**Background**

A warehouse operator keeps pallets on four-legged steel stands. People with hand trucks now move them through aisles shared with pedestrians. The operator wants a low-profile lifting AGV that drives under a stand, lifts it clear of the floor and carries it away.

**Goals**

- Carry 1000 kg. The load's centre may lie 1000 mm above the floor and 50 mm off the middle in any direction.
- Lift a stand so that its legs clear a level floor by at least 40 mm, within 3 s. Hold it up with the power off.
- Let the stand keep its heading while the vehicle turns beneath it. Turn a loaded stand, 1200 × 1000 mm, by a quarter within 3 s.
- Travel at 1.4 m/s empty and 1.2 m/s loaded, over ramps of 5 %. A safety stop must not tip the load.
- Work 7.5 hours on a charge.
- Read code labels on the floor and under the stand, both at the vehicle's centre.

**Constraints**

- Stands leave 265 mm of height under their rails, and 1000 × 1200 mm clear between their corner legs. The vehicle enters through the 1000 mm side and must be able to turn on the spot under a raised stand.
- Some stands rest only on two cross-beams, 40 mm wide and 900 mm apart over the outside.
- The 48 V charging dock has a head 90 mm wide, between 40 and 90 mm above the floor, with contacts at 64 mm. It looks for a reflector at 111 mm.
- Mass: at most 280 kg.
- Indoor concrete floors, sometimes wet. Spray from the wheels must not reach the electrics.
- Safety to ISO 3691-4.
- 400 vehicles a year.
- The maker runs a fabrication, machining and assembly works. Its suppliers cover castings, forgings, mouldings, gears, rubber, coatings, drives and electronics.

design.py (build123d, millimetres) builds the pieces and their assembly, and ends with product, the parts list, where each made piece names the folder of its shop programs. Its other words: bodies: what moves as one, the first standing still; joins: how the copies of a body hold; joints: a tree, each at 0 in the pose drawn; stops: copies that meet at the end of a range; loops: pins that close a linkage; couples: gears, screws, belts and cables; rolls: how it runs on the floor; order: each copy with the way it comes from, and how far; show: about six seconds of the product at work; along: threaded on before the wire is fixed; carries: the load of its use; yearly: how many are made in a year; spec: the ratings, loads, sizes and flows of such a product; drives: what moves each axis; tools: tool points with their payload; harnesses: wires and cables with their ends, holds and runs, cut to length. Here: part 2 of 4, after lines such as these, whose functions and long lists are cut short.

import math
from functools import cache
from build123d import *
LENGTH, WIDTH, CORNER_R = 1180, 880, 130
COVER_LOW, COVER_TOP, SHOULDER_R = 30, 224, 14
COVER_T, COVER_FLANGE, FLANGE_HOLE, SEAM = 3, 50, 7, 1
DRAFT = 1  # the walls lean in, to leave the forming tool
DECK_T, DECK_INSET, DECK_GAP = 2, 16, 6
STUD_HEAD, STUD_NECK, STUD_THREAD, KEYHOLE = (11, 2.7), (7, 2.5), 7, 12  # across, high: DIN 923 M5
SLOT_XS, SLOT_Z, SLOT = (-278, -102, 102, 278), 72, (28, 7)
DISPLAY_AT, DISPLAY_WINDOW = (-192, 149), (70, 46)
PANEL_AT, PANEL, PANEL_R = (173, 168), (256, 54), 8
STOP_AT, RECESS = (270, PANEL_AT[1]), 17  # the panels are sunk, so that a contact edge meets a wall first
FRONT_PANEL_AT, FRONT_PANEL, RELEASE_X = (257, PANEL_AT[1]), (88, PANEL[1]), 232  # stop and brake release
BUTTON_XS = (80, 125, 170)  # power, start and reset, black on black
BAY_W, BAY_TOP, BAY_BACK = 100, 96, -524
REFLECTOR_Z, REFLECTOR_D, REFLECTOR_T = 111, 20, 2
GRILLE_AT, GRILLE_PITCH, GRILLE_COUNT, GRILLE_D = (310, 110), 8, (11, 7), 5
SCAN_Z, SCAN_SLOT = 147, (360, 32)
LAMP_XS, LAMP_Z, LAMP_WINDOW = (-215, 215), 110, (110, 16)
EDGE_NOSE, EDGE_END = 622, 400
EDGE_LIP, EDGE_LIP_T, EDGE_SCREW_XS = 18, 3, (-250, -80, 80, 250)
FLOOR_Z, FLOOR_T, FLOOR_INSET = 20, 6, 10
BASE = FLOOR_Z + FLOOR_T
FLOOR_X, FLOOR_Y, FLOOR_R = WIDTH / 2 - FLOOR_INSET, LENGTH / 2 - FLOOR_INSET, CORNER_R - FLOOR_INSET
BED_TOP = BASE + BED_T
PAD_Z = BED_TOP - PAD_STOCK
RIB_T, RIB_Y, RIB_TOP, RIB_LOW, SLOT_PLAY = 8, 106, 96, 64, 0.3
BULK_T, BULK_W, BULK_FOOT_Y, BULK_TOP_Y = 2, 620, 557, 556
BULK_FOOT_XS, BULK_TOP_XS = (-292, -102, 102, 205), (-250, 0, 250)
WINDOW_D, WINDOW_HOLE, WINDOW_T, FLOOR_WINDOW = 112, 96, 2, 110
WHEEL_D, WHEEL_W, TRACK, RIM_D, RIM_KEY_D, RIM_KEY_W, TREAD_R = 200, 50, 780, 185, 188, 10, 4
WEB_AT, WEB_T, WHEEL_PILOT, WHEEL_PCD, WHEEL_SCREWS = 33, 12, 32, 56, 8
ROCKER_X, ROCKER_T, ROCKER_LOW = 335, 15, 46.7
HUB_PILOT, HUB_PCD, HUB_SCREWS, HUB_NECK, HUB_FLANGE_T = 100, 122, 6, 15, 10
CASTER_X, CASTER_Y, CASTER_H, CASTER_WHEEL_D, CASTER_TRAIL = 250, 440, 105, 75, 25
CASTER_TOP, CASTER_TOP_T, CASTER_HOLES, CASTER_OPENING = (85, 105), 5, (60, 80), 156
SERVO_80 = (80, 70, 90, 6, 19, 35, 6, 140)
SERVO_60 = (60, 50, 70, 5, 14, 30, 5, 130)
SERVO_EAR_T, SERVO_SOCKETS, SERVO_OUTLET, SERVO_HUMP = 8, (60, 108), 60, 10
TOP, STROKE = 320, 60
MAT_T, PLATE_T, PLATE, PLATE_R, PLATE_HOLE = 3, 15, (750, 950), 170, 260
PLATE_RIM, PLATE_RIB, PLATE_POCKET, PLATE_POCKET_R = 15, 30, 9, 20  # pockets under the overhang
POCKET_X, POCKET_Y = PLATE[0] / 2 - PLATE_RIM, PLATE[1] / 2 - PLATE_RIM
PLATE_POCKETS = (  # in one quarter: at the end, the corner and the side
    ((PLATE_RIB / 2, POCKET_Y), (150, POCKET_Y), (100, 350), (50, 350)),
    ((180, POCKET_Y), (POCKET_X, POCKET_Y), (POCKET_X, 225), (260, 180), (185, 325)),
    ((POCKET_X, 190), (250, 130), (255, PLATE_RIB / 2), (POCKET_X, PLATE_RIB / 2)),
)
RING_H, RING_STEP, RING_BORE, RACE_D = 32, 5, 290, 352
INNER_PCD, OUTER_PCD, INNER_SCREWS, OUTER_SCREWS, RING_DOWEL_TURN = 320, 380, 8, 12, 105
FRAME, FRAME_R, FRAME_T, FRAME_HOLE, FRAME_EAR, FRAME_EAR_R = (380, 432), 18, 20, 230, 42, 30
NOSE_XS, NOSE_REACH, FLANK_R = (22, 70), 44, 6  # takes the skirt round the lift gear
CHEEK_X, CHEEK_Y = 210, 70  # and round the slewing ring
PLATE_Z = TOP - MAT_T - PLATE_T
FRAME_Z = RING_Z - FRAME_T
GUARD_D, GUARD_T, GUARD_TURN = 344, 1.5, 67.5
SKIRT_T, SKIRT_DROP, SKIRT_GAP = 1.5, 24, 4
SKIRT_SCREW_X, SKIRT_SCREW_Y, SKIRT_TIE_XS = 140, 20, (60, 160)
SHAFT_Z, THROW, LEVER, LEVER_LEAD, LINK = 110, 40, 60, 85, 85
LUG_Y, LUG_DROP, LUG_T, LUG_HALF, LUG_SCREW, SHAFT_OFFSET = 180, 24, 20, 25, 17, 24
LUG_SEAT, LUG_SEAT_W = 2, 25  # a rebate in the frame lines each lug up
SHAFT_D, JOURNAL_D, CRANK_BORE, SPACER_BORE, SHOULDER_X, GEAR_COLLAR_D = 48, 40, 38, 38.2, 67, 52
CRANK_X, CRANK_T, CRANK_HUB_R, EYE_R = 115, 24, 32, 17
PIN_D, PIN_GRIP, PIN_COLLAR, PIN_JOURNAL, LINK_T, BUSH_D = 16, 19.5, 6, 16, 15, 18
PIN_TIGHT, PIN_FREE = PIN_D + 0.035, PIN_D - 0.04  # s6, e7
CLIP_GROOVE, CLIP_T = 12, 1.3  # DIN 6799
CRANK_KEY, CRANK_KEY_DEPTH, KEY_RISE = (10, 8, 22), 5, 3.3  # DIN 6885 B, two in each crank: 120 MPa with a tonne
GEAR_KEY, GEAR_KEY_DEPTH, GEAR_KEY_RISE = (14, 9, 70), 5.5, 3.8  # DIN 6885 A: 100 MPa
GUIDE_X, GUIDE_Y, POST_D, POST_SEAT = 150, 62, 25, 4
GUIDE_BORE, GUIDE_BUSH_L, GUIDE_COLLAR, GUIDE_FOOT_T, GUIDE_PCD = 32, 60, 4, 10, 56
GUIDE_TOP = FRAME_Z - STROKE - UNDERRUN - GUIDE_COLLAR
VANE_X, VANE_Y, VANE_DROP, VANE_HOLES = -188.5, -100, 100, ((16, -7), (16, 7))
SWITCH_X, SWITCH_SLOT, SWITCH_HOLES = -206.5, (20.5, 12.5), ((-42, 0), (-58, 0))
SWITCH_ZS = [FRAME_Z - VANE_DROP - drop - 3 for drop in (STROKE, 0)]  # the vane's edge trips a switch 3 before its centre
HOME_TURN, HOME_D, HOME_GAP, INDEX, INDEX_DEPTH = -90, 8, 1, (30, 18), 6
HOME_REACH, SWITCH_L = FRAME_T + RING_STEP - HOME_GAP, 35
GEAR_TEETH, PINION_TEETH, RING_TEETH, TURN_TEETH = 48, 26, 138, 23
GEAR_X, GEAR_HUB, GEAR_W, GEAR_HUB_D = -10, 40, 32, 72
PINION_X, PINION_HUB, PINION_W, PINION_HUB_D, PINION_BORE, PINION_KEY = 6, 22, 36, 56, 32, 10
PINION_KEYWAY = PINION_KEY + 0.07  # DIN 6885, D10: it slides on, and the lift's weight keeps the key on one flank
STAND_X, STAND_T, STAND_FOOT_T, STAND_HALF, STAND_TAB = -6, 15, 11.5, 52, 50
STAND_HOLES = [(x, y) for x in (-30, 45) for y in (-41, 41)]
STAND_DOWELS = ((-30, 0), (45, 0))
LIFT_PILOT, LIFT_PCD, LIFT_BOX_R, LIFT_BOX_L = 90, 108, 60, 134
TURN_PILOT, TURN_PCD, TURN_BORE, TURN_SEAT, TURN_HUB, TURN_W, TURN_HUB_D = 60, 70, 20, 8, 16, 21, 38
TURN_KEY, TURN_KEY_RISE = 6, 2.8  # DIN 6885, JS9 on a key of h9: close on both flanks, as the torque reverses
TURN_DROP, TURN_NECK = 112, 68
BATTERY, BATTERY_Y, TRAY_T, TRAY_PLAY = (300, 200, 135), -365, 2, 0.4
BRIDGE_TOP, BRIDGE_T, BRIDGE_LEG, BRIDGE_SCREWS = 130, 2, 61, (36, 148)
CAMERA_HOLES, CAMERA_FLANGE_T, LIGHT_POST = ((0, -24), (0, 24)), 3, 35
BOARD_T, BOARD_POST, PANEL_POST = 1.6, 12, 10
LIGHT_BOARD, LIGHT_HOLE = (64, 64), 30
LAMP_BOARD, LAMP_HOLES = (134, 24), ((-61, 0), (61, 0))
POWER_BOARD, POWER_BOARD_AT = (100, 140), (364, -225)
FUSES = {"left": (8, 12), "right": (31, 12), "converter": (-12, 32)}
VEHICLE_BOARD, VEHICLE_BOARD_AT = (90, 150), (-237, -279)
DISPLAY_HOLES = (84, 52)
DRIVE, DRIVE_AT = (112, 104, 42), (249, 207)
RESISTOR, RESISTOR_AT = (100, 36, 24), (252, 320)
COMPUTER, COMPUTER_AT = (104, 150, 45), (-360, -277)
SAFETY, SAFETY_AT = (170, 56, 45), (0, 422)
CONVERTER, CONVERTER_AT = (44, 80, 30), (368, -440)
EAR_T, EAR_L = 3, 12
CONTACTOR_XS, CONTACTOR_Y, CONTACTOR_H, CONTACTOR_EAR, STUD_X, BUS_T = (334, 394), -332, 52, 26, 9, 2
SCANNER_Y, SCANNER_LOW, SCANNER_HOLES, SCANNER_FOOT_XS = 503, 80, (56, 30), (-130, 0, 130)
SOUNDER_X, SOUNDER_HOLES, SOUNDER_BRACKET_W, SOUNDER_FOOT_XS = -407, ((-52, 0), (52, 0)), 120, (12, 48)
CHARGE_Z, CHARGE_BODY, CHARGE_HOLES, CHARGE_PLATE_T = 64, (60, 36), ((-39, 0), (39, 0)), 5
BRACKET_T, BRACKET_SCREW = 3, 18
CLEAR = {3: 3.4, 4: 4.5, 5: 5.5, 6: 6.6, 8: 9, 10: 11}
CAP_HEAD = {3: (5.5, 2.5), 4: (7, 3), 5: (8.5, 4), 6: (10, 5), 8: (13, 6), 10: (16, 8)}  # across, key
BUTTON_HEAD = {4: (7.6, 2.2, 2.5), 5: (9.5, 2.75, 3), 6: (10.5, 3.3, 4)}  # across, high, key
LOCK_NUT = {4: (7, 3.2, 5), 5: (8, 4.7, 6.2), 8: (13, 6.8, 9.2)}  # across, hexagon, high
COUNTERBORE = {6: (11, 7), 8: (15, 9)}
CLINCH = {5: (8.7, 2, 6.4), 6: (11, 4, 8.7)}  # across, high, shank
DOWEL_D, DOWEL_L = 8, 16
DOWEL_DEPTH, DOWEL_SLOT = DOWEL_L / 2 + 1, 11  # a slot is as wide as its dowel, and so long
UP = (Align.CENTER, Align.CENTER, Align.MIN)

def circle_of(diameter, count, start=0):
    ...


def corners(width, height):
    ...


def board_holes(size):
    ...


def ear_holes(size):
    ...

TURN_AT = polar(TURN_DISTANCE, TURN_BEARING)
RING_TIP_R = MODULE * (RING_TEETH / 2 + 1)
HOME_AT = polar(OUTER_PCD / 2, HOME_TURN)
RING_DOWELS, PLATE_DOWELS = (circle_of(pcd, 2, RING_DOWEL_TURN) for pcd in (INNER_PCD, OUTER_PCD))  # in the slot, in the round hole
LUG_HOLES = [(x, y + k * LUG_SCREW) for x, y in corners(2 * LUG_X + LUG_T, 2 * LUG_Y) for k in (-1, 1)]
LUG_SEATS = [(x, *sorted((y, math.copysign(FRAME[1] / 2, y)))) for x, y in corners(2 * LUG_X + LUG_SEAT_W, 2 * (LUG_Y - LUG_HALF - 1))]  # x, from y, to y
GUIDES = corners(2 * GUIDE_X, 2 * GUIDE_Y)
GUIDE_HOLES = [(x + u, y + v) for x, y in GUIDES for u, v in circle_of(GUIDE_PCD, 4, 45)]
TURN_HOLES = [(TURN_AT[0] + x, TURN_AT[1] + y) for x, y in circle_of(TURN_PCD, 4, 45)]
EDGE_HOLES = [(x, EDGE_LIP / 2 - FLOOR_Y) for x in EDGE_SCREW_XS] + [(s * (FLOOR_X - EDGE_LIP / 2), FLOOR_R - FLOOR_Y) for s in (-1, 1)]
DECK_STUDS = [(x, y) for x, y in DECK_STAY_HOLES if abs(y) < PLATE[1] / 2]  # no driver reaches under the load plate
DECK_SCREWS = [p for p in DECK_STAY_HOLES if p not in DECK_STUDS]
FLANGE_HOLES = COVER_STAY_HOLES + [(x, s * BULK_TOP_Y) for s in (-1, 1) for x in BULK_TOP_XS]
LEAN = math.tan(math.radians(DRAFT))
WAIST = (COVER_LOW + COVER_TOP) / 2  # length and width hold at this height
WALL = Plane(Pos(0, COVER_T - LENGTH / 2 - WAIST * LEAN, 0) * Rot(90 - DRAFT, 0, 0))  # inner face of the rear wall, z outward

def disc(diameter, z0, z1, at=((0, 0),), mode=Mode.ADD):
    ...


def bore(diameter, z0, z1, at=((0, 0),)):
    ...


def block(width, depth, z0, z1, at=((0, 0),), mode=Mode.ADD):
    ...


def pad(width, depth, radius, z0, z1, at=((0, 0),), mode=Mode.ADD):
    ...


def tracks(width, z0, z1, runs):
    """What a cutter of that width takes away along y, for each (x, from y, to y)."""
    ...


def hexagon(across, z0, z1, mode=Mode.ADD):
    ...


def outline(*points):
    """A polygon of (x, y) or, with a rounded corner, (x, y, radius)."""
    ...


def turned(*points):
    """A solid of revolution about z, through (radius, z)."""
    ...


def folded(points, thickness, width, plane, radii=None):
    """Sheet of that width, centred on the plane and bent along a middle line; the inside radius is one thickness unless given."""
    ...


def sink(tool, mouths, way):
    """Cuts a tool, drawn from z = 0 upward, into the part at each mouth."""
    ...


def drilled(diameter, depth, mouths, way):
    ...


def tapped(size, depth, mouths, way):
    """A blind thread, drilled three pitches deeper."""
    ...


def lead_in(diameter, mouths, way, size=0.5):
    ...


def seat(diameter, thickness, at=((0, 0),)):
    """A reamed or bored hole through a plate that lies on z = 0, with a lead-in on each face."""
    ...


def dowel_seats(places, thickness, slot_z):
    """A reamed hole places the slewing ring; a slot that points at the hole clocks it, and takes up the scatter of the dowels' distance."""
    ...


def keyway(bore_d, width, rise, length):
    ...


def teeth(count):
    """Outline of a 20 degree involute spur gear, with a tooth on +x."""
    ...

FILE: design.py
def make_link_pin():
    """Pressed in below z = 0; the link runs between the collar and an E-clip."""
    tight, free, clip = PIN_TIGHT / 2, PIN_FREE / 2, PIN_COLLAR + PIN_JOURNAL
    with BuildPart() as part:
        add(turned((0, -PIN_GRIP), (tight - 0.5, -PIN_GRIP), (tight, 1 - PIN_GRIP), (tight, 0), (11, 0), (11, PIN_COLLAR), (free, PIN_COLLAR), (free, clip),
                   (CLIP_GROOVE / 2, clip), (CLIP_GROOVE / 2, clip + CLIP_T + 0.05), (free, clip + CLIP_T + 0.05), (free, clip + 3.2), (free - 0.5, clip + 3.7), (0, clip + 3.7)))
    return part.part


def make_lift_link():
    waist = 22
    with BuildPart() as part:
        with BuildSketch() as shape:
            Rectangle(LINK, waist)
            with Locations(*circle_of(LINK, 2)):
                Circle(EYE_R)
            fillet([v for v in shape.vertices() if abs(abs(v.Y) - waist / 2) < 0.01], 12)
        extrude(amount=LINK_T)
        seat(BUSH_D, LINK_T, circle_of(LINK, 2))
    return part.part


def make_coupling_rod():
    """Its eyes have flats, to land on the spine's horn."""
    end = [(LUG_Y - 24, 9, 12), (LUG_Y - 14, EYE_R, 6), (LUG_Y + EYE_R, EYE_R, 12)]
    end += [(x, -y, r) for x, y, r in end[::-1]]
    with BuildPart() as part:
        extrude(outline(*end, *[(-x, -y, r) for x, y, r in end]), amount=LINK_T)
        seat(BUSH_D, LINK_T, circle_of(2 * LUG_Y, 2))
    return part.part


def make_lift_lug():
    half, top = LUG_HALF, LUG_DROP + LUG_SEAT
    with BuildPart() as part:
        extrude(outline((-half, top), (-half, -4, 6), (-12, -EYE_R, 12), (12, -EYE_R, 12), (half, -4, 6), (half, top)), amount=LUG_T)
        seat(PIN_D, LUG_T)
        tapped(8, 18, [(k * LUG_SCREW, top, LUG_T / 2) for k in (-1, 1)], (0, -1, 0))
    return part.part


def spur_gear(count, hub_d, hub, width, bore_d, key, rise):
    """The hub lies on z = 0, the keyway toward +x."""
    extrude(Plane.XY.offset(hub) * teeth(count), amount=width, dir=(0, 0, 1))
    disc(hub_d, 0, hub)
    seat(bore_d, hub + width)
    keyway(bore_d, key, rise, hub + width)


def make_lift_gear():
    with BuildPart() as part:
        spur_gear(GEAR_TEETH, GEAR_HUB_D, GEAR_HUB, GEAR_W, SHAFT_D, GEAR_KEY[0], GEAR_KEY_RISE)
        drilled(8, (GEAR_HUB_D - SHAFT_D) / 2, [(GEAR_HUB_D / 2, 0, GEAR_HUB / 2)], (-1, 0, 0))
    return part.part


def make_lift_pinion():
    with BuildPart() as part:
        spur_gear(PINION_TEETH, PINION_HUB_D, PINION_HUB, PINION_W, PINION_BORE, PINION_KEYWAY, KEY_RISE)
        drilled(6, (PINION_HUB_D - PINION_BORE) / 2, [(PINION_HUB_D / 2, 0, PINION_HUB / 2)], (-1, 0, 0))
    return part.part


def make_gear_stand():
    """Carries the lift gearbox; its tab is welded into the foot."""
    sole, tab = PAD_Z + STAND_FOOT_T - SHAFT_Z, STAND_TAB / 2
    with BuildPart() as part:
        extrude(outline((-STAND_HALF, sole), (-tab, sole), (-tab, sole - 8), (tab, sole - 8), (tab, sole), (STAND_HALF, sole), (LIFT_BOX_R, LIFT_BOX_R, 20), (-LIFT_BOX_R, LIFT_BOX_R, 20)), amount=STAND_T)
        seat(LIFT_PILOT, STAND_T)
        bore(CLEAR[8], 0, STAND_T, circle_of(LIFT_PCD, 4, 45))
    return part.part


def make_gear_stand_foot():
    with BuildPart() as part:
        pad(105, 2 * STAND_HALF + 4, 10, 0, STAND_FOOT_T, [(sum(x for x, _ in STAND_DOWELS) / 2, 0)])
        block(STAND_T + SLOT_PLAY, STAND_TAB + SLOT_PLAY, 0, STAND_FOOT_T, [(STAND_X + STAND_T / 2, 0)], Mode.SUBTRACT)
        bore(CLEAR[10], 0, STAND_FOOT_T, STAND_HOLES)
        bore(DOWEL_D, 0, STAND_FOOT_T, STAND_DOWELS)
    return part.part


def make_guide_socket():
    top, r = GUIDE_TOP - PAD_Z, GUIDE_BORE / 2
    step = top - GUIDE_BUSH_L - 4
    with BuildPart() as part:
        add(turned((r + 0.5, 0), (34.5, 0), (35, 0.5), (35, GUIDE_FOOT_T - 0.5), (34.5, GUIDE_FOOT_T), (21, GUIDE_FOOT_T, 1.5), (21, top - 0.5), (20.5, top),
                   (r + 0.5, top), (r, top - 0.5), (r, step), (r + 0.5, step - 1)))
        bore(CLEAR[6], 0, GUIDE_FOOT_T, circle_of(GUIDE_PCD, 4, 45))
    return part.part


def make_guide_bush():
    """Its collar is the lift's lower stop."""
    r, tight = POST_D / 2, GUIDE_BORE / 2 + 0.025
    with BuildPart() as part:
        add(turned((r, 0.5 - GUIDE_BUSH_L), (r + 0.5, -GUIDE_BUSH_L), (tight - 0.5, -GUIDE_BUSH_L), (tight, 1 - GUIDE_BUSH_L), (tight, 0), (19, 0),
                   (19, GUIDE_COLLAR - 0.5), (18.5, GUIDE_COLLAR), (r + 0.5, GUIDE_COLLAR), (r, GUIDE_COLLAR - 0.5)))
    return part.part


POST_LOW = GUIDE_TOP - GUIDE_BUSH_L - 1
POST_L, POST_FIT = FRAME_Z + POST_SEAT - POST_LOW, POST_D - 0.06


def make_guide_post():
    r = POST_FIT / 2
    with BuildPart() as part:
        add(turned((0, 0), (r - 1, 0), (r, 3), (r, POST_L - 1), (r - 1, POST_L), (0, POST_L)))
        tapped(8, 16, [(0, 0, POST_L)], (0, 0, -1))
    return part.part


MITRE = math.tan(math.radians(45 / 2))


def frame_half(end, gap):
    """The corners (x, y, radius) of the frame's front (1) or rear (-1) edge, so far outside it, from the left side to the ear."""
    x, y, cheek, more = FRAME[0] / 2 + gap, FRAME[1] / 2 + gap, CHEEK_X + gap, gap * MITRE
    side = [(cheek, CHEEK_Y + more, FLANK_R + gap), (x, CHEEK_Y + more + cheek - x, FLANK_R + SKIRT_T), (x, y, FRAME_R + gap)]
    left, right = NOSE_XS[0] - more, NOSE_XS[1] + more
    nose = [(left - NOSE_REACH, y, FLANK_R + SKIRT_T), (left, y + NOSE_REACH, FLANK_R + gap), (right, y + NOSE_REACH, FLANK_R + gap), (right + NOSE_REACH, y, FLANK_R + SKIRT_T)]
    return [(u, end * v, r) for u, v, r in [(-u, v, r) for u, v, r in side] + (nose + side[::-1] if end > 0 else side[-1:])]


def ear(gap, rear_root, front_root):
    """Round the turning gearbox, from rear to front."""
    (x, y), reach = TURN_AT, FRAME_EAR + gap
    return [(rear_root, y - reach, 3), (x + reach, y - reach, FRAME_EAR_R + gap), (x + reach, y + reach, FRAME_EAR_R + gap), (front_root, y + reach, 3)]


def frame_outline(gap=0):
    return outline(*frame_half(-1, gap), *ear(gap, FRAME[0] / 2 + gap, CHEEK_X + gap), *frame_half(1, gap)[::-1])


FRAME_BOLTS = LUG_HOLES + GUIDES
TURN_PASSAGE, TURN_RECESS = 44, 4
SKIRT_SCREWS = [((s * SKIRT_SCREW_X, end * FRAME[1] / 2, FRAME_T / 2), (0, end, 0)) for end in (1, -1) for s in (-1, 1)]  # mouth, way out
SKIRT_SCREWS += [((s * CHEEK_X, end * SKIRT_SCREW_Y, FRAME_T / 2), (s, 0, 0)) for s, end in ((-1, 1), (-1, -1), (1, 1))]
EAR_SCREWS = [((CHEEK_X + 10, TURN_AT[1] + s * FRAME_EAR, FRAME_T / 2), (0, s, 0)) for s in (-1, 1)]


def make_lift_frame():
    with BuildPart() as part:
        extrude(frame_outline(), amount=FRAME_T)
        bore(FRAME_HOLE, 0, FRAME_T)
        bore(TURN_PASSAGE, 0, FRAME_T, [TURN_AT])
        for diameter, depth, places in ((TURN_PILOT, TURN_RECESS, [TURN_AT]), (POST_D, POST_SEAT, GUIDES)):
            bore(diameter, 0, depth, places)
            lead_in(diameter, [(x, y, 0) for x, y in places], (0, 0, 1))
        for size, places in ((8, FRAME_BOLTS), (6, TURN_HOLES)):
            bore(CLEAR[size], 0, FRAME_T, places)
            bore(COUNTERBORE[size][0], FRAME_T - COUNTERBORE[size][1], FRAME_T, places)
        bore(8, 0, FRAME_T, circle_of(INNER_PCD, INNER_SCREWS))
        dowel_seats(RING_DOWELS, FRAME_T, FRAME_T - DOWEL_DEPTH)
        bore(HOME_D, 0, FRAME_T, [HOME_AT])  # M8 x 1
        tracks(LUG_SEAT_W, 0, LUG_SEAT, LUG_SEATS)
        bore(5, 0, FRAME_T, [(VANE_X + x, VANE_Y + y) for x, y in VANE_HOLES])
        bore(CLEAR[8], 0, FRAME_T, GUIDE_HOLES)  # a key tightens the guide sockets once the posts have centred them
        for mouth, out in SKIRT_SCREWS + EAR_SCREWS:
            tapped(4, 9, [mouth], -Vector(out))
    return part.part


def skirt(end):
    """Half of the guard that closes the gap between the raised frame and the deck; it ends at the pinion guard."""
    line = [(x, y) for x, y, _ in frame_half(end, SKIRT_T / 2)]
    radii = [FRAME_R if r == FRAME_R else FLANK_R for _, _, r in frame_half(end, 0)]
    first, last = (line[0][0], end * SEAM / 2), (line[-1][0], TURN_AT[1] + end * (FRAME_EAR + SKIRT_GAP))
    folded([first, *line, last], SKIRT_T, FRAME_T + SKIRT_DROP, Plane.XY.offset((FRAME_T - SKIRT_DROP) / 2), radii)
    for mouth, out in SKIRT_SCREWS:
        if mouth[1] * end > 0:
            drilled(CLEAR[4], SKIRT_T, [mouth], out)


def make_front_skirt():
    with BuildPart() as part:
        skirt(1)
    return part.part


def make_rear_skirt():
    with BuildPart() as part:
        skirt(-1)
        drilled(4, SKIRT_T, [(x, -FRAME[1] / 2, 5 - SKIRT_DROP) for x in SKIRT_TIE_XS], (0, -1, 0))  # for cable ties
    return part.part


def make_pinion_guard():
    """Carries the skirt round the frame's ear, and closes the nip between pinion and ring."""
    top, step = PLATE_Z - FRAME_Z - SKIRT_GAP, FRAME_T + 1
    rear_y, front_y = TURN_AT[1] - FRAME_EAR, TURN_AT[1] + FRAME_EAR
    rear_end, front_end = (math.sqrt((RING_TIP_R + SKIRT_GAP) ** 2 - y**2) for y in (rear_y, front_y))
    with BuildPart() as part:
        folded([(x, y) for x, y, _ in ear(SKIRT_T / 2, rear_end, front_end)], SKIRT_T, top + SKIRT_DROP, Plane.XY.offset((top - SKIRT_DROP) / 2), [FRAME_EAR_R] * 2)
        for x, y in ((FRAME[0] / 2, rear_y), (CHEEK_X, front_y)):
            block(2 * (x + SKIRT_GAP), FRAME_EAR, -SKIRT_DROP, step, [(0, y)], Mode.SUBTRACT)
        for mouth, out in EAR_SCREWS:
            drilled(CLEAR[4], SKIRT_T, [mouth], out)
    return part.part


def make_turn_pinion():
    with BuildPart() as part:
        spur_gear(TURN_TEETH, TURN_HUB_D, TURN_HUB, TURN_W, TURN_BORE, TURN_KEY, TURN_KEY_RISE)
    return part.part


def make_centre_guard():
    with BuildPart() as part:
        disc(GUARD_D, 0, GUARD_T)
        bore(WINDOW_HOLE, 0, GUARD_T)
        bore(CLEAR[4], 0, GUARD_T, circle_of(INNER_PCD, 4, GUARD_TURN))
    return part.part


def make_camera_window():
    with BuildPart() as part:
        disc(WINDOW_D, 0, WINDOW_T)
    return part.part


def make_load_plate():
    """Solid from the slewing ring far out toward both ends, with ribs that widen toward their roots.

    A tonne on a stand that bears on the ends alone puts 70 MPa into the ribs and 110 at most beside the ring; 100 and 160 off centre in the hardest stop.
    """
    with BuildPart() as part:
        pad(*PLATE, PLATE_R, 0, PLATE_T)
        with BuildSketch() as pockets:
            for i, j in corners(2, 2):
                for pocket in PLATE_POCKETS:
                    add(outline(*[(i * x, j * y, PLATE_R - PLATE_RIM if (x, y) == (POCKET_X, POCKET_Y) else PLATE_POCKET_R) for x, y in pocket]))
        extrude(pockets.sketch, amount=PLATE_POCKET, mode=Mode.SUBTRACT)
        bore(PLATE_HOLE, 0, PLATE_T)
        dowel_seats(PLATE_DOWELS, PLATE_T, 0)
        with Locations(*[(x, y, PLATE_T) for x, y in circle_of(OUTER_PCD, OUTER_SCREWS)]):
            CounterSinkHole(CLEAR[8] / 2, 9, counter_sink_angle=90)
    return part.part


def make_mat():
    with BuildPart() as part:
        pad(PLATE[0] - 10, PLATE[1] - 10, PLATE_R - 5, 0, MAT_T)
        bore(PLATE_HOLE + 10, 0, MAT_T)
        bore(20, 0, MAT_T, circle_of(OUTER_PCD, OUTER_SCREWS))
    return part.part


def make_lift_vane():
    with BuildPart() as part:
        folded([(0, -VANE_DROP), (0, -BRACKET_T / 2), (24, -BRACKET_T / 2)], BRACKET_T, 28, Plane.XZ)
        bore(CLEAR[5], -BRACKET_T, 0, VANE_HOLES)
    return part.part


def make_switch_bracket():
    with BuildPart() as part:
        folded([(0, SWITCH_ZS[1] + 16 - BASE), (0, BRACKET_T / 2), (SWITCH_HOLES[1][0] - 10, BRACKET_T / 2)], BRACKET_T, 28, Plane.XZ)
        bore(CLEAR[5], 0, BRACKET_T, SWITCH_HOLES)
        with BuildSketch(Plane.YZ):
            with Locations(*[(0, z - BASE) for z in SWITCH_ZS]):
                SlotOverall(*SWITCH_SLOT, rotation=90)  # the slot sets a switch's height, its two nuts the gap
        extrude(amount=BRACKET_T, both=True, mode=Mode.SUBTRACT)
    return part.part


# ---------------------------------------------------------------- brackets and boards

def make_camera_bridge():
    top, foot, toe = BRIDGE_TOP - BED_TOP - BRIDGE_T / 2, BRIDGE_T / 2, BRIDGE_SCREWS[1] / 2 + 8
    with BuildPart() as part:
        folded([(-toe, foot), (-BRIDGE_LEG, foot), (-BRIDGE_LEG, top), (BRIDGE_LEG, top), (BRIDGE_LEG, foot), (toe, foot)], BRIDGE_T, BRIDGE_SCREWS[0] + 16, Plane.YZ)
        bore(CLEAR[4], 0, BRIDGE_T, corners(*BRIDGE_SCREWS))
        bore(CLEAR[3], top - BRIDGE_T, top + BRIDGE_T, CAMERA_HOLES)
    return part.part


def upright(width, top, feet, holes):
    """An angle whose wall ends at y = 0, with its foot toward -y."""
    folded([(-BRACKET_T / 2, top - BASE), (-BRACKET_T / 2, BRACKET_T / 2), (-BRACKET_SCREW - 11, BRACKET_T / 2)], BRACKET_T, width, Plane.YZ, [4])
    bore(CLEAR[5], 0, BRACKET_T, [(x, -BRACKET_SCREW) for x in feet])
    drilled(CLEAR[4], BRACKET_T, [(x, 0, z - BASE) for x, z in holes], (0, -1, 0))


SCANNER_SCREWS = [(x, SCANNER_LOW + 26 + z) for x, z in corners(*SCANNER_HOLES)]


def make_scanner_bracket():
    """Also screens the inside from the scanner's slot."""
    with BuildPart() as part:
        upright(300, SCAN_Z + 22, SCANNER_FOOT_XS, SCANNER_SCREWS)
    return part.part


def make_sounder_bracket():
    """Half of its foot is left off for the pivot lug."""
    with BuildPart() as part:
        upright(SOUNDER_BRACKET_W, GRILLE_AT[1] + 12, SOUNDER_FOOT_XS, [(x, GRILLE_AT[1]) for x, _ in SOUNDER_HOLES])
        block(SOUNDER_BRACKET_W, SOUNDER_BRACKET_W, 0, 20, [(-SOUNDER_BRACKET_W / 2, 0)], Mode.SUBTRACT)
    return part.part


def make_bus_bar():
    span = CONTACTOR_XS[1] - CONTACTOR_XS[0] - 2 * STUD_X
    with BuildPart() as part:
        with BuildSketch():
            SlotCenterToCenter(span, 13)
        extrude(amount=BUS_T)
        bore(CLEAR[5], 0, BUS_T, [(-span / 2, 0), (span / 2, 0)])
    return part.part


def bare_board(size, holes):
    pad(*size, 3, 0, BOARD_T)
    bore(3.2, 0, BOARD_T, holes)


def make_power_board():
    with BuildPart() as part:
        bare_board(POWER_BOARD, board_holes(POWER_BOARD))
        bore(2.4, 0, BOARD_T, FUSES.values())  # the fuse holders' pegs
    return part.part


def make_vehicle_board():
    with BuildPart() as part:
        bare_board(VEHICLE_BOARD, board_holes(VEHICLE_BOARD))
    return part.part


def make_ring_light():
    with BuildPart() as part:
        bare_board(LIGHT_BOARD, CAMERA_HOLES)
        bore(LIGHT_HOLE, 0, BOARD_T)
    return part.part


def make_lamp_strip():
    with BuildPart() as part:
        bare_board(LAMP_BOARD, LAMP_HOLES)
    return part.part


# ---------------------------------------------------------------- covers

def skin(inset=0, low=COVER_LOW):
    """The body's outer shape, or that shape less a wall."""
    more = (WAIST - low) * LEAN - inset
    with BuildPart() as part:
        with BuildSketch(Plane.XY.offset(low)):
            RectangleRounded(WIDTH + 2 * more, LENGTH + 2 * more, CORNER_R + more)
        extrude(amount=COVER_TOP - inset - low, taper=DRAFT)
        fillet(part.edges().group_by(Axis.Z)[-1], SHOULDER_R - inset)
    return part.part


def cover_windows(rear):
    """What is routed from a cover's end wall, drawn in x and z."""
    with BuildSketch() as shape:
        with Locations(*[(x, SLOT_Z) for x in SLOT_XS]):
            SlotOverall(*SLOT, rotation=90)
        if rear:
            with Locations(DISPLAY_AT):
                RectangleRounded(*DISPLAY_WINDOW, 3)
            with Locations(PANEL_AT):
                RectangleRounded(*PANEL, PANEL_R)
            with Locations((0, BAY_TOP)):
                RectangleRounded(BAY_W, BAY_TOP - FLOOR_Z, 3, align=(Align.CENTER, Align.MAX))
        else:
            with Locations((0, SCAN_Z)):
                RectangleRounded(*SCAN_SLOT, PANEL_R)
            with Locations(FRONT_PANEL_AT):
                RectangleRounded(*FRONT_PANEL, PANEL_R)
            with Locations(*[(x, LAMP_Z) for x in LAMP_XS]):
                SlotOverall(*LAMP_WINDOW)
    return shape.sketch


def cover_holes(rear):
    return [(x, y) if rear else (-x, -y) for x, y in FLANGE_HOLES if (y < 0) == rear]


def half_cover(rear):
    """The half toward -y; the front one is turned round when it is placed."""
    add(skin())
    add(skin(COVER_T, COVER_LOW - 1), mode=Mode.SUBTRACT)
    block(2 * WIDTH, LENGTH, 0, TOP, [(0, (LENGTH - SEAM) / 2)], Mode.SUBTRACT)
    pad(WIDTH - 2 * COVER_FLANGE, LENGTH - 2 * COVER_FLANGE, CORNER_R - COVER_FLANGE, WAIST, TOP, mode=Mode.SUBTRACT)
    bore(FLANGE_HOLE, WAIST, TOP, cover_holes(rear))
    extrude(Plane.XZ.offset(FLOOR_Y) * cover_windows(rear), amount=2 * FLOOR_INSET, mode=Mode.SUBTRACT)


def make_rear_cover():
    with BuildPart() as part:
        half_cover(rear=True)
    return part.part


GRILLE = [(-GRILLE_AT[0] + GRILLE_PITCH * (i - GRILLE_COUNT[0] // 2), GRILLE_AT[1] + GRILLE_PITCH * (j - GRILLE_COUNT[1] // 2)) for i in range(GRILLE_COUNT[0]) for j in range(GRILLE_COUNT[1])]


def make_front_cover():
    with BuildPart() as part:
        half_cover(rear=False)
        drilled(GRILLE_D, 2 * FLOOR_INSET, [(FLOOR_X, y, z) for y, z in GRILLE], (1, 0, 0))
    return part.part


def half_deck(side):
    """The seam steps back to the frame's ear, so that each half slides off its studs and out from under the lowered load plate."""
    step = (FRAME[0] / 2 + side * SEAM / 2, TURN_AT[0] + FRAME_EAR + 24 - side * SEAM / 2)
    seam = [(-WIDTH, 0), (step[0], 0), (step[0], TURN_AT[1]), (step[1], TURN_AT[1]), (step[1], 0), (WIDTH, 0)]
    with BuildSketch() as shape:
        RectangleRounded(WIDTH - 2 * DECK_INSET, LENGTH - 2 * DECK_INSET, CORNER_R - DECK_INSET)
        add(outline(*[(x, y + side * SEAM / 2) for x, y in seam], (WIDTH, -side * LENGTH), (-WIDTH, -side * LENGTH)), mode=Mode.SUBTRACT)
        add(frame_outline(DECK_GAP), mode=Mode.SUBTRACT)
        with Locations(*[(x, y - side * KEYHOLE / 2) for x, y in DECK_STUDS if y * side > 0]):
            SlotCenterToCenter(KEYHOLE, STUD_NECK[0] + 0.6, rotation=90, mode=Mode.SUBTRACT)
            with Locations((0, -side * KEYHOLE / 2)):
                Circle(STUD_HEAD[0] / 2 + 0.4, mode=Mode.SUBTRACT)
    extrude(shape.sketch, amount=DECK_T)
    bore(6, 0, DECK_T, [p for p in FLANGE_HOLES + DECK_SCREWS if p[1] * side > 0])


def make_rear_deck():
    with BuildPart() as part:
        half_deck(-1)
    return part.part


def make_front_deck():
    with BuildPart() as part:
        half_deck(1)
    return part.part


def bulkhead(openings):
    """A channel that lies against the inside of an end wall and carries the cover and what shows through it"""
    low, high = BASE + BULK_T / 2, COVER_TOP - COVER_T - BULK_T / 2
    wall = WALL.origin.Y + BULK_T / 2
    folded([(11 - BULK_FOOT_Y, low), (wall + low * LEAN, low), (wall + high * LEAN, high), (12 - BULK_TOP_Y, high)], BULK_T, BULK_W, Plane.YZ, [BULK_T, 10])
    bore(CLEAR[6], BASE, BASE + BULK_T, [(x, -BULK_FOOT_Y) for x in BULK_FOOT_XS])
    pad(14, 40, 6, high - BULK_T, high + BULK_T, [(x, 13.5 - BULK_FOOT_Y) for x in BULK_FOOT_XS], Mode.SUBTRACT)  # a driver reaches the foot's screws
    bore(CLINCH[5][2], high - BULK_T, high + BULK_T, [(x, -BULK_TOP_Y) for x in BULK_TOP_XS])
    with BuildSketch(WALL.offset(1)) as holes:
        add(openings)
        with Locations(*[(x, SLOT_Z) for x in SLOT_XS]):
            Circle(CLINCH[6][2] / 2)
    extrude(holes.sketch, amount=-BULK_T - 2, mode=Mode.SUBTRACT)


DISPLAY_POSTS = [(DISPLAY_AT[0] + x, DISPLAY_AT[1] + z) for x, z in corners(*DISPLAY_HOLES)]
LAMP_POSTS = [(x + u, LAMP_Z + v) for x in LAMP_XS for u, v in LAMP_HOLES]


def make_rear_bulkhead():
    with BuildSketch() as openings:
        with Locations(DISPLAY_AT):
            RectangleRounded(DISPLAY_WINDOW[0] + 3, DISPLAY_WINDOW[1] + 3, 1)
        with Locations(*DISPLAY_POSTS):
            Circle(2.1)
        with Locations(PANEL_AT):
            RectangleRounded(*PANEL, PANEL_R)
    with BuildPart() as part:
        bulkhead(openings.sketch)
        block(BAY_W, 100, 0, BAY_TOP, [(0, -FLOOR_Y)], Mode.SUBTRACT)
        block(BAY_W + 16, 100, 0, BASE + 6, [(0, -FLOOR_Y)], Mode.SUBTRACT)
    return part.part


def make_front_bulkhead():
    with BuildSketch() as openings:
        with Locations((0, SCAN_Z)):
            RectangleRounded(SCAN_SLOT[0] - 4, SCAN_SLOT[1] - 4, PANEL_R - 2)
        with Locations(*[(x, LAMP_Z) for x in LAMP_XS]):
            SlotOverall(LAMP_WINDOW[0] - 8, LAMP_WINDOW[1] - 8)
        with Locations(*LAMP_POSTS):
            Circle(2.1)
        with Locations(FRONT_PANEL_AT):
            RectangleRounded(*FRONT_PANEL, PANEL_R)
    with BuildPart() as part:
        bulkhead(openings.sketch)
    return part.part


def button_holes(centre, xs, z0, z1):
    bore(22.3, z0, z1, [(STOP_AT[0] - centre[0], 0)])  # IEC 60947-5-1
    bore(16.3, z0, z1, [(x - centre[0], 0) for x in xs])


def well(size):
    """A pan that is welded behind a bulkhead's window. Its floor is z = 0."""
    for plane, across, along in ((Plane.XZ, *size), (Plane.YZ, *size[::-1])):
        half = across / 2 + 1.5 * BULK_T
        folded([(-half, RECESS - BULK_T), (-half, -BULK_T / 2), (half, -BULK_T / 2), (half, RECESS - BULK_T)], BULK_T, along - BULK_T, plane)


def make_button_well():
    with BuildPart() as part:
        well(PANEL)
        button_holes(PANEL_AT, BUTTON_XS, -BULK_T, 0)
    return part.part


def make_stop_well():
    with BuildPart() as part:
        well(FRONT_PANEL)
        button_holes(FRONT_PANEL_AT, [RELEASE_X], -BULK_T, 0)
    return part.part


def make_button_fascia():
    with BuildPart() as part:
        pad(PANEL[0] - 2, PANEL[1] - 2, PANEL_R - 1, 0, WINDOW_T)
        button_holes(PANEL_AT, BUTTON_XS, 0, WINDOW_T)
    return part.part


def make_stop_fascia():
    with BuildPart() as part:
        pad(FRONT_PANEL[0] - 2, FRONT_PANEL[1] - 2, PANEL_R - 1, 0, WINDOW_T)
        button_holes(FRONT_PANEL_AT, [RELEASE_X], 0, WINDOW_T)
    return part.part


def make_lamp_lens():
    with BuildPart() as part:
        with BuildSketch():
            SlotOverall(LAMP_WINDOW[0] - 2, LAMP_WINDOW[1] - 2)
        extrude(amount=WINDOW_T)
    return part.part

# ---------------------------------------------------------------- bought drives

def make_servo(size):
    """Case with stator, brake and encoder. The flange is z = 0, the body lies below."""
    flange, pilot, pcd, screw, shaft, _, _, length = size
    with BuildPart() as part:
        pad(flange, flange, 5, -SERVO_EAR_T, 0)
        for z0, z1, less in ((-0.55 * length, -SERVO_EAR_T, 0), (-0.8 * length, -0.56 * length, 0), (-length, -0.81 * length, 0), (-length, -SERVO_EAR_T, 2)):
            with BuildSketch(Plane.XY.offset(z0)):
                Rectangle(flange - less, flange - less)
                Rectangle(pcd - 2 * screw - less, pcd - 2 * screw - less, rotation=45, mode=Mode.INTERSECT)
            extrude(amount=z1 - z0)
        add(turned((0, 0), (pilot / 2, 0), (pilot / 2, 2.5), (pilot / 2 - 0.5, 3), (0, 3)))
        bore(CLEAR[screw], -SERVO_EAR_T, 0, circle_of(pcd, 4, 45))
        bore(shaft + 1.1, 8 - length, 3)
        bore(flange / 2 + 1, -0.5 * length - 0.1, -13.9)  # air gap
        bore(0.7 * flange + 1, -0.7 * length - 0.3, -0.66 * length + 0.3)  # brake
        if size == SERVO_80:
            for z in SERVO_SOCKETS:
                block(24, SERVO_HUMP + 2, -z - 12, -z + 12, [(0, (flange + SERVO_HUMP) / 2 - 1)])
        else:
            block(24, SERVO_HUMP + 2, -SERVO_OUTLET, 24 - SERVO_OUTLET, [(0, (flange + SERVO_HUMP) / 2 - 1)])  # its leads leave here, toward the tail
    return part.part


def make_servo_rotor(size):
    flange, _, _, _, shaft, reach, key, length = size
    with BuildPart() as part:
        add(turned((0, 9 - length), (shaft / 2 + 0.5, 9 - length), (shaft / 2 + 0.5, 4), (shaft / 2, 4), (shaft / 2, reach - 1), (shaft / 2 - 1, reach), (0, reach)))
        disc(flange / 2, -0.5 * length, -14)  # magnets
        disc(0.7 * flange, -0.7 * length, -0.66 * length)  # brake disc
        block(key, key, 8, reach - 3, [(shaft / 2 - 0.5, 0)])
    return part.part


def make_sun_shaft(size):
    """A gearbox's input: a keyed sleeve for the motor's shaft. The motor's flange is z = 0."""
    shaft, reach, key = size[4:7]
    with BuildPart() as part:
        disc(shaft + 11, 4, reach + 5)
        bore(shaft, 4, reach + 1)
        keyway(shaft, key, key / 2 - 0.2, reach + 1)
    return part.part


def motor_seat(size, plane):
    """Pilot, room for the sun shaft and tapped holes in a gearbox's input face."""
    _, pilot, pcd, screw, shaft, reach, _, _ = size
    with BuildPart() as room:
        disc(pilot, 0, 3.9)
        disc(shaft + 11.1, 0, reach + 5.1)
        disc(screw, 0, 14, circle_of(pcd, 4, 45))
    add(plane * room.part, mode=Mode.SUBTRACT)


HUB_FACE = HUB_NECK + HUB_FLANGE_T
WHEEL_MOTOR_X = ROCKER_X - HUB_FACE
HUB_OUT = TRACK / 2 - WHEEL_W / 2 + WEB_AT - WHEEL_MOTOR_X


def make_wheel_gearbox():
    """The motor's flange is z = 0."""
    with BuildPart() as part:
        pad(SERVO_80[0], SERVO_80[0], 5, 0, HUB_NECK)
        r = HUB_PILOT / 2 - 0.02
        add(turned((0, HUB_NECK), (70, HUB_NECK), (70, HUB_FACE), (r, HUB_FACE), (r, HUB_FACE + ROCKER_T), (r - 1, HUB_FACE + ROCKER_T + 2), (r - 1, HUB_OUT - 10), (r - 3, HUB_OUT - 8), (0, HUB_OUT - 8)))
        bore(CLEAR[8], HUB_NECK, HUB_FACE, circle_of(HUB_PCD, HUB_SCREWS))
        motor_seat(SERVO_80, Plane.XY)
        bore(76.1, SERVO_80[5] + 5, HUB_OUT)
        bore(84.1, HUB_OUT - 30.05, HUB_OUT - 19.95)
    return part.part


def make_wheel_flange():
    with BuildPart() as part:
        disc(76, SERVO_80[5] + 5.5, HUB_OUT)
        disc(84, HUB_OUT - 30, HUB_OUT - 20)
        r = WHEEL_PILOT / 2 - 0.02
        add(turned((0, HUB_OUT), (r, HUB_OUT), (r, HUB_OUT + 7), (r - 1, HUB_OUT + 8), (0, HUB_OUT + 8)))
        bore(8, HUB_OUT - 16, HUB_OUT, circle_of(WHEEL_PCD, WHEEL_SCREWS))
    return part.part


def make_lift_gearbox():
    """The motor's flange is z = 0."""
    with BuildPart() as part:
        pad(SERVO_80[0], SERVO_80[0], 5, 0, 24)
        r, flange, face = LIFT_PILOT / 2 - 0.02, LIFT_BOX_R, LIFT_BOX_L
        add(turned((0, 24), (48, 24), (48, 50), (54, 50), (57.5, 54), (57.5, face - 16), (flange, face - 16), (flange, face - 1), (flange - 1, face),
                   (r, face), (r, face + 7), (r - 1, face + 8), (0, face + 8)))
        for z in (78, 104):
            add(turned((57, z), (58, z), (58, z + 1), (57, z + 1)), mode=Mode.SUBTRACT)  # joints between the stages
        motor_seat(SERVO_80, Plane.XY)
        bore(40.1, SERVO_80[5] + 5, face + 8)
        bore(70.1, 79.95, 100.05)
        bore(8, face - 14, face, circle_of(LIFT_PCD, 4, 45))
    return part.part


def make_lift_output():
    shoulder = LIFT_BOX_L + PINION_X - STAND_X
    with BuildPart() as part:
        r, tip = PINION_BORE / 2 - 0.01, shoulder + PINION_HUB + PINION_W
        add(turned((0, SERVO_80[5] + 5.5), (20, SERVO_80[5] + 5.5), (20, shoulder), (r, shoulder), (r, tip - 1), (r - 1, tip), (0, tip)))
        disc(70, 80, 100)  # planet carrier
        block(8, PINION_KEY - 0.04, shoulder + 4, tip - 4, [(PINION_BORE / 2 - 1, 0)])
    return part.part


TURN_INPUT = Plane(origin=(0, -TURN_NECK, -TURN_DROP), x_dir=(-1, 0, 0), z_dir=(0, 1, 0))


def make_turn_gearbox():
    """The output flange is z = 0; the motor lies toward -y."""
    with BuildPart() as part:
        r = TURN_PILOT / 2 - 0.02
        add(turned((0, -TURN_DROP - 36), (36, -TURN_DROP - 36), (40, -TURN_DROP - 32), (40, 0), (r, 0), (r, 2.5), (r - 0.5, 3), (0, 3)))
        with BuildSketch(TURN_INPUT):
            RectangleRounded(SERVO_60[0], SERVO_60[0], 5)
        extrude(amount=TURN_NECK)
        motor_seat(SERVO_60, TURN_INPUT)
        bore(25.1, -TURN_DROP - 20, 3)
        bore(2 * (TURN_NECK - SERVO_60[5] - 4), -TURN_DROP - 0.05, -TURN_DROP + 10.05)
        bore(6, -14, 0, circle_of(TURN_PCD, 4, 45))
    return part.part


TURN_END = TURN_SEAT + TURN_HUB + TURN_W


def make_turn_output():
    with BuildPart() as part:
        r = TURN_BORE / 2 - 0.01
        add(turned((0, -TURN_DROP - 19), (12.5, -TURN_DROP - 19), (12.5, TURN_SEAT), (r, TURN_SEAT), (r, TURN_END - 2), (r - 1, TURN_END - 1), (0, TURN_END - 1)))
        disc(2 * (TURN_NECK - SERVO_60[5] - 5.5), -TURN_DROP, -TURN_DROP + 10)  # bevel wheel
        block(TURN_KEY, TURN_KEY - 0.04, TURN_SEAT + 3, TURN_END - 5, [(TURN_BORE / 2 - 0.5, 0)])
        bore(6, TURN_END - 17, TURN_END)
    return part.part


def raceway(play):
    """The four-point ball track between the slewing ring's halves."""
    r, z = RACE_D / 2 + play, RING_H / 2
    return turned((0, 0), (r, 0), (r, z - 4), (r + 4, z), (r, z + 4), (r, RING_H), (0, RING_H))


def make_slew_inner():
    top = RING_H - RING_STEP
    with BuildPart() as part:
        add(raceway(0))
        bore(2 * RACE_D, top, RING_H)
        bore(RING_BORE, 0, top)
        bore(CLEAR[8], 0, top, circle_of(INNER_PCD, INNER_SCREWS))
        bore(COUNTERBORE[8][0], top - COUNTERBORE[8][1], top, circle_of(INNER_PCD, INNER_SCREWS))
        bore(DOWEL_D, 0, DOWEL_DEPTH, RING_DOWELS)
        bore(4, top - 10, top, circle_of(INNER_PCD, 4, GUARD_TURN))
    return part.part


def make_slew_outer():
    with BuildPart() as part:
        extrude(Plane.XY.offset(RING_STEP) * teeth(RING_TEETH), amount=TURN_W - 1, dir=(0, 0, 1))
        disc(OUTER_PCD + 22, RING_STEP, RING_H)
        add(raceway(0.05), mode=Mode.SUBTRACT)
        bore(8, RING_H - 17, RING_H, circle_of(OUTER_PCD, OUTER_SCREWS))
        bore(DOWEL_D, RING_H - DOWEL_DEPTH, RING_H, PLATE_DOWELS)
        pad(*INDEX, 8, RING_STEP, RING_STEP + INDEX_DEPTH, [HOME_AT], Mode.SUBTRACT)  # index pocket
    return part.part


def make_caster_top():
    """The mounting face is z = 0."""
    with BuildPart() as part:
        pad(*CASTER_TOP, 10, -CASTER_TOP_T, 0)
        disc(70, -14, -CASTER_TOP_T)
        disc(20, -22.1, -14)
        disc(30, -25, -22.1)
        bore(CLEAR[8], -CASTER_TOP_T, 0, corners(*CASTER_HOLES))
    return part.part


CASTER_AXLE = Plane(origin=(0, -CASTER_TRAIL, CASTER_WHEEL_D / 2 - CASTER_H), x_dir=(0, 1, 0), z_dir=(1, 0, 0))


def make_caster_fork():
    _, y, z = CASTER_AXLE.origin
    with BuildPart() as part:
        disc(76, -22, -14.05)
        block(70, 44, -22, -17)
        bore(20.1, -22, -14)
        for x in (-35, 30):
            extrude(Plane.YZ.offset(x) * outline((-22, -22), (y - 16, z - 12, 10), (y + 12, z - 12, 10), (22, -22)), amount=5, dir=(1, 0, 0))
        with Locations(CASTER_AXLE):
            Cylinder(6, 76)
    return part.part


def make_caster_wheels():
    r = CASTER_WHEEL_D / 2
    half = [(12, 3), (r, 3, 3), (r, 28, 3), (12, 28), (12, 29.9), (6.04, 29.9)]
    with BuildPart() as part:
        add(turned(*[(p[0], -p[1], *p[2:]) for p in half[::-1]], *half))
    return part.part


# ---------------------------------------------------------------- bought electrics

def make_contact_edge(half, radius, low, top):
    """A hollow switching rubber bumper round one end of the floor plate, on a carrier that is screwed under its rim."""
    def rim(more, z0, z1, mode):
        pad(2 * (FLOOR_X + more), 2 * (FLOOR_Y + more), FLOOR_R + more, z0, z1, mode=mode)

    lip = FLOOR_Z - EDGE_LIP_T
    with BuildPart() as part:
        pad(2 * half, 2 * EDGE_NOSE, radius, low, top)
        fillet(part.edges().filter_by(Plane.XY), 4)
        rim(0, 0, top, Mode.SUBTRACT)
        rim(EDGE_LIP_T, lip, BASE - 1, Mode.ADD)
        rim(0, FLOOR_Z, top, Mode.SUBTRACT)
        rim(-EDGE_LIP, 0, top, Mode.SUBTRACT)
        rim(FLOOR_INSET + 5, COVER_LOW - 0.5, WAIST, Mode.SUBTRACT)  # for the cover
        block(BULK_W + 2, 2 * FLOOR_INSET - 1, BASE - 0.5, WAIST, [(0, -FLOOR_Y)], Mode.SUBTRACT)  # and the bulkhead
        block(2 * WIDTH, 2 * LENGTH, 0, top, [(0, LENGTH - EDGE_END)], Mode.SUBTRACT)
        sink(turned((0, 0), (4.55, 0), (CLEAR[4] / 2, 2.3), (CLEAR[4] / 2, EDGE_LIP_T), (0, EDGE_LIP_T)), [(x, y, lip) for x, y in EDGE_HOLES], (0, 0, 1))
    return part.part


def make_display():
    """The bezel's face is z = 0."""
    with BuildPart() as part:
        pad(DISPLAY_WINDOW[0] + 2, DISPLAY_WINDOW[1] + 2, 1, -PANEL_POST, 0)
        block(58, 36, -1, 0, mode=Mode.SUBTRACT)
        pad(DISPLAY_HOLES[0] + 8, DISPLAY_HOLES[1] + 8, 3, -PANEL_POST - BOARD_T, -PANEL_POST)
        block(15, 8, -PANEL_POST - 8, -PANEL_POST)
        bore(3.2, -PANEL_POST - BOARD_T, -PANEL_POST, corners(*DISPLAY_HOLES))
    return part.part


def make_display_glass():
    with BuildPart() as part:
        block(58, 36, -1, 0)
    return part.part


def make_reflector():
    """The charger sees by it that a robot stands in the dock."""
    with BuildPart() as part:
        add(turned((0, 0), (REFLECTOR_D / 2, 0), (REFLECTOR_D / 2, REFLECTOR_T, 1), (0, REFLECTOR_T)))
    return part.part


def make_stop_button():
    with BuildPart() as part:
        add(turned((0, -16), (11, -16), (11, 0), (14.5, 0), (14.5, 5), (10, 7), (10, 11), (16, 12), (16, 21, 4), (0, 22)))
    return part.part


def make_stop_contacts():
    with BuildPart() as part:
        disc(30, -12, 0)
        pad(30, 32, 2, -36, -12)
        bore(22, -12, 0)
    return part.part


def make_push_button():
    with BuildPart() as part:
        add(turned((0, -26), (7, -26), (7, -14), (8, -14), (8, 0), (9.5, 0), (8.5, 1.5), (6.5, 1.5), (6.5, 1), (0, 1)))
    return part.part


def make_charge_port():
    """Slots for two power blades and holes for two pilot pins in an insulating block; the flange's face is z = 0."""
    with BuildPart() as part:
        pad(2 * CHARGE_HOLES[1][0] + 12, CHARGE_BODY[1] + 8, 4, -EAR_T, 0)
        pad(*CHARGE_BODY, 3, -10, 30)
        block(5, 22, 10, 30, [(-18, 0), (18, 0)], Mode.SUBTRACT)
        bore(5, 15, 30, [(0, -7), (0, 7)])
        bore(CLEAR[4], -EAR_T, 0, CHARGE_HOLES)
    return part.part


# Sockets on the bought units, as (x, y) on the lid
DRIVE_SOCKETS = {"motor": (0, 36), "encoder": (-42, 36), "supply": (40, 0), "control": (-8, 0), "home": (-42, 0), "resistor": (40, 36)}
COMPUTER_SOCKETS = {"supply": (30, -30), "up": (-4, 50), "down": (26, 50), "scanner": (30, 12)}
SAFETY_SOCKETS = {"link": (-66, 0), "rear": (-28, 0), "front": (18, 0), "drives": (62, 0)}
BATTERY_SOCKETS = {"out": (1, -35), "charge": (1, -76), "data": (-1, -45)}  # side, y
AERIALS, SOCKET_H, BATTERY_SOCKET_Z = ((-38, -55), (-38, 10)), 6, 85


def cased_unit(size, sockets, socket_width=26):
    """A case on a base plate with two ears, its sockets on the lid"""
    width, depth, height = size
    pad(width, depth + 2 * EAR_L, 3, 0, EAR_T)
    pad(width, depth, 3, EAR_T, height)
    bore(CLEAR[4], 0, EAR_T, ear_holes(size))
    if sockets:
        block(socket_width, 14, height, height + SOCKET_H, sockets)


def make_servo_drive():
    with BuildPart() as part:
        cased_unit(DRIVE, sorted({(x, k * y) for x, y in DRIVE_SOCKETS.values() for k in (-1, 1)}))
        block(30, 14, DRIVE[2], DRIVE[2] + SOCKET_H, [DRIVE_SOCKETS["control"]])
        block(DRIVE[0], 3, DRIVE[2] - 6, DRIVE[2], [(0, k * y) for y in (12, 18, 24, 48) for k in (-1, 1)], Mode.SUBTRACT)
    return part.part


def make_brake_resistor():
    with BuildPart() as part:
        cased_unit(RESISTOR, None)
        block(RESISTOR[0] - 30, 3, RESISTOR[2] - 4, RESISTOR[2], [(0, y) for y in range(-12, 13, 6)], Mode.SUBTRACT)
    return part.part


def make_computer():
    with BuildPart() as part:
        cased_unit(COMPUTER, COMPUTER_SOCKETS.values())
        block(3, 100, COMPUTER[2] - 6, COMPUTER[2], [(x, -18) for x in range(-24, 13, 6)], Mode.SUBTRACT)
        disc(6.35, COMPUTER[2], COMPUTER[2] + 8, AERIALS)  # SMA
    return part.part


def make_aerial():
    with BuildPart() as part:
        add(turned((0, 0), (5, 0), (5, 22), (4, 26), (3.5, 108, 3), (0, 108)))
        bore(6.35, 0, 9)
    return part.part


def make_safety_controller():
    with BuildPart() as part:
        cased_unit(SAFETY, SAFETY_SOCKETS.values(), 36)
    return part.part


def make_converter():
    with BuildPart() as part:
        cased_unit(CONVERTER, None)
        block(3, CONVERTER[1] - 30, CONVERTER[2] - 6, CONVERTER[2], [(x, 0) for x in range(-14, 15, 7)], Mode.SUBTRACT)
    return part.part


def make_contactor():
    with BuildPart() as part:
        pad(20, 2 * CONTACTOR_EAR + 12, 6, 0, EAR_T)
        add(turned((0, 0), (20, 0), (20, CONTACTOR_H - 2, 2), (0, CONTACTOR_H - 2)))
        disc(11, CONTACTOR_H - 2, CONTACTOR_H, [(-STUD_X, 0), (STUD_X, 0)])
        disc(5, CONTACTOR_H, CONTACTOR_H + 9, [(-STUD_X, 0), (STUD_X, 0)])
        bore(CLEAR[4], 0, EAR_T, [(0, -CONTACTOR_EAR), (0, CONTACTOR_EAR)])
    return part.part


def make_battery():
    with BuildPart() as part:
        Box(*BATTERY, align=UP)
        fillet(part.edges(), 4)
        folded([(x, BATTERY[2] + z) for x, z in ((-90, 1), (-70, 1), (-45, 17), (45, 17), (70, 1), (90, 1))], 2, 25, Plane.XZ.offset(60), [6] * 4)  # its handle tilts it out from under the load plate
        block(2 * SOCKET_H, 38, BATTERY_SOCKET_Z - 9, BATTERY_SOCKET_Z + 9, [(s * BATTERY[0] / 2, y) for s, y in BATTERY_SOCKETS.values()])
    return part.part


def make_scanner():
    """Its back is y = 0"""
    with BuildPart() as part:
        pad(80, 78, 6, 0, 50, [(0, 39)])
        with Locations((0, 40, 0)):
            add(turned((0, 50), (30, 50), (36, 82), (37, 82), (37, 95, 3), (0, 95)))
        drilled(4, 9, [(x, 0, z - SCANNER_LOW) for x, z in SCANNER_SCREWS], (0, 1, 0))
    return part.part


def make_sounder():
    with BuildPart() as part:
        pad(2 * SOUNDER_HOLES[1][0] + 12, 20, 4, 0, EAR_T)
        pad(92, 46, 8, 0, 28)
        pad(84, 38, 17, 25, 28, mode=Mode.SUBTRACT)
        bore(CLEAR[4], 0, EAR_T, SOUNDER_HOLES)
    return part.part


def make_camera():
    with BuildPart() as part:
        pad(30, 2 * CAMERA_HOLES[1][1] + 10, 3, 0, CAMERA_FLANGE_T)
        pad(30, 30, 3, CAMERA_FLANGE_T, 30)
        add(turned((0, 30), (11, 30), (11, 36), (13, 36), (13, 52), (10, 52), (9, 50), (0, 50)))
        bore(CLEAR[3], 0, CAMERA_FLANGE_T, CAMERA_HOLES)
    return part.part


def make_proximity_switch(size, reach):
    """Threaded with a pitch of 1, its lock nut bearing on z = 0 and its face so far above"""
    with BuildPart() as part:
        disc(size, reach - SWITCH_L, reach)
        hexagon(size + 5, -4, 0)
    return part.part


# ---------------------------------------------------------------- standard parts

def shank(size, length, top=0):
    add(turned((0, -length), (0.4 * size, -length), (size / 2, 0.1 * size - length), (size / 2, top), (0, top)))


@cache
def make_cap_screw(size, length):
    across, key = CAP_HEAD[size]
    with BuildPart() as part:
        shank(size, length)
        add(turned((0, 0), (across / 2, 0), (across / 2, 0.9 * size), (across / 2 - 0.09 * size, size), (0, size)))
        hexagon(key, 0.45 * size, size, Mode.SUBTRACT)
    return part.part


@cache
def make_button_screw(size, length):
    across, high, key = BUTTON_HEAD[size]
    with BuildPart() as part:
        shank(size, length)
        with BuildSketch(Plane.XZ):
            with BuildLine():
                Polyline((0.3 * across, high), (0, high), (0, 0), (across / 2, 0), (across / 2, 0.15 * high))
                ThreePointArc((across / 2, 0.15 * high), (0.42 * across, 0.62 * high), (0.3 * across, high))
            make_face()
        revolve(axis=Axis.Z)
        hexagon(key, 0.35 * high, high, Mode.SUBTRACT)
    return part.part


def make_countersunk_screw(size, length):
    with BuildPart() as part:
        shank(size, length)
        add(turned((0, 0), (1.12 * size, 0), (size / 2, -0.62 * size), (0, -0.62 * size)))
        hexagon(0.625 * size, -0.44 * size, 0, Mode.SUBTRACT)
    return part.part


def make_deck_stud():
    with BuildPart() as part:
        shank(5, STUD_THREAD)
        disc(STUD_NECK[0], 0, STUD_NECK[1])
        disc(STUD_HEAD[0], STUD_NECK[1], STUD_NECK[1] + STUD_HEAD[1])
        block(STUD_HEAD[0], 1.2, STUD_NECK[1] + STUD_HEAD[1] / 2, STUD_NECK[1] + STUD_HEAD[1], mode=Mode.SUBTRACT)
    return part.part


def make_set_screw(size, length):
    with BuildPart() as part:
        shank(size, length)
        hexagon(size / 2, -size / 2, 0, Mode.SUBTRACT)
    return part.part


def make_nut(size, across, high):
    with BuildPart() as part:
        hexagon(across, 0, high)
        bore(size, 0, high)
    return part.part


def make_lock_nut(size):
    across, flats, high = LOCK_NUT[size]
    with BuildPart() as part:
        hexagon(across, 0, flats)
        add(turned((0, flats), (0.47 * across, flats), (0.4 * across, high), (0, high)))
        bore(size, 0, high)
    return part.part


def make_clinch_nut(size):
    across, high, neck = CLINCH[size]
    with BuildPart() as part:
        disc(across, 0, high)
        disc(neck, -0.9, 0)
        bore(size, -0.9, high)
    return part.part


def make_ring(bore_d, outside, width):
    """A washer or a plain bush."""
    with BuildPart() as part:
        disc(outside, 0, width)
        bore(bore_d, 0, width)
    return part.part
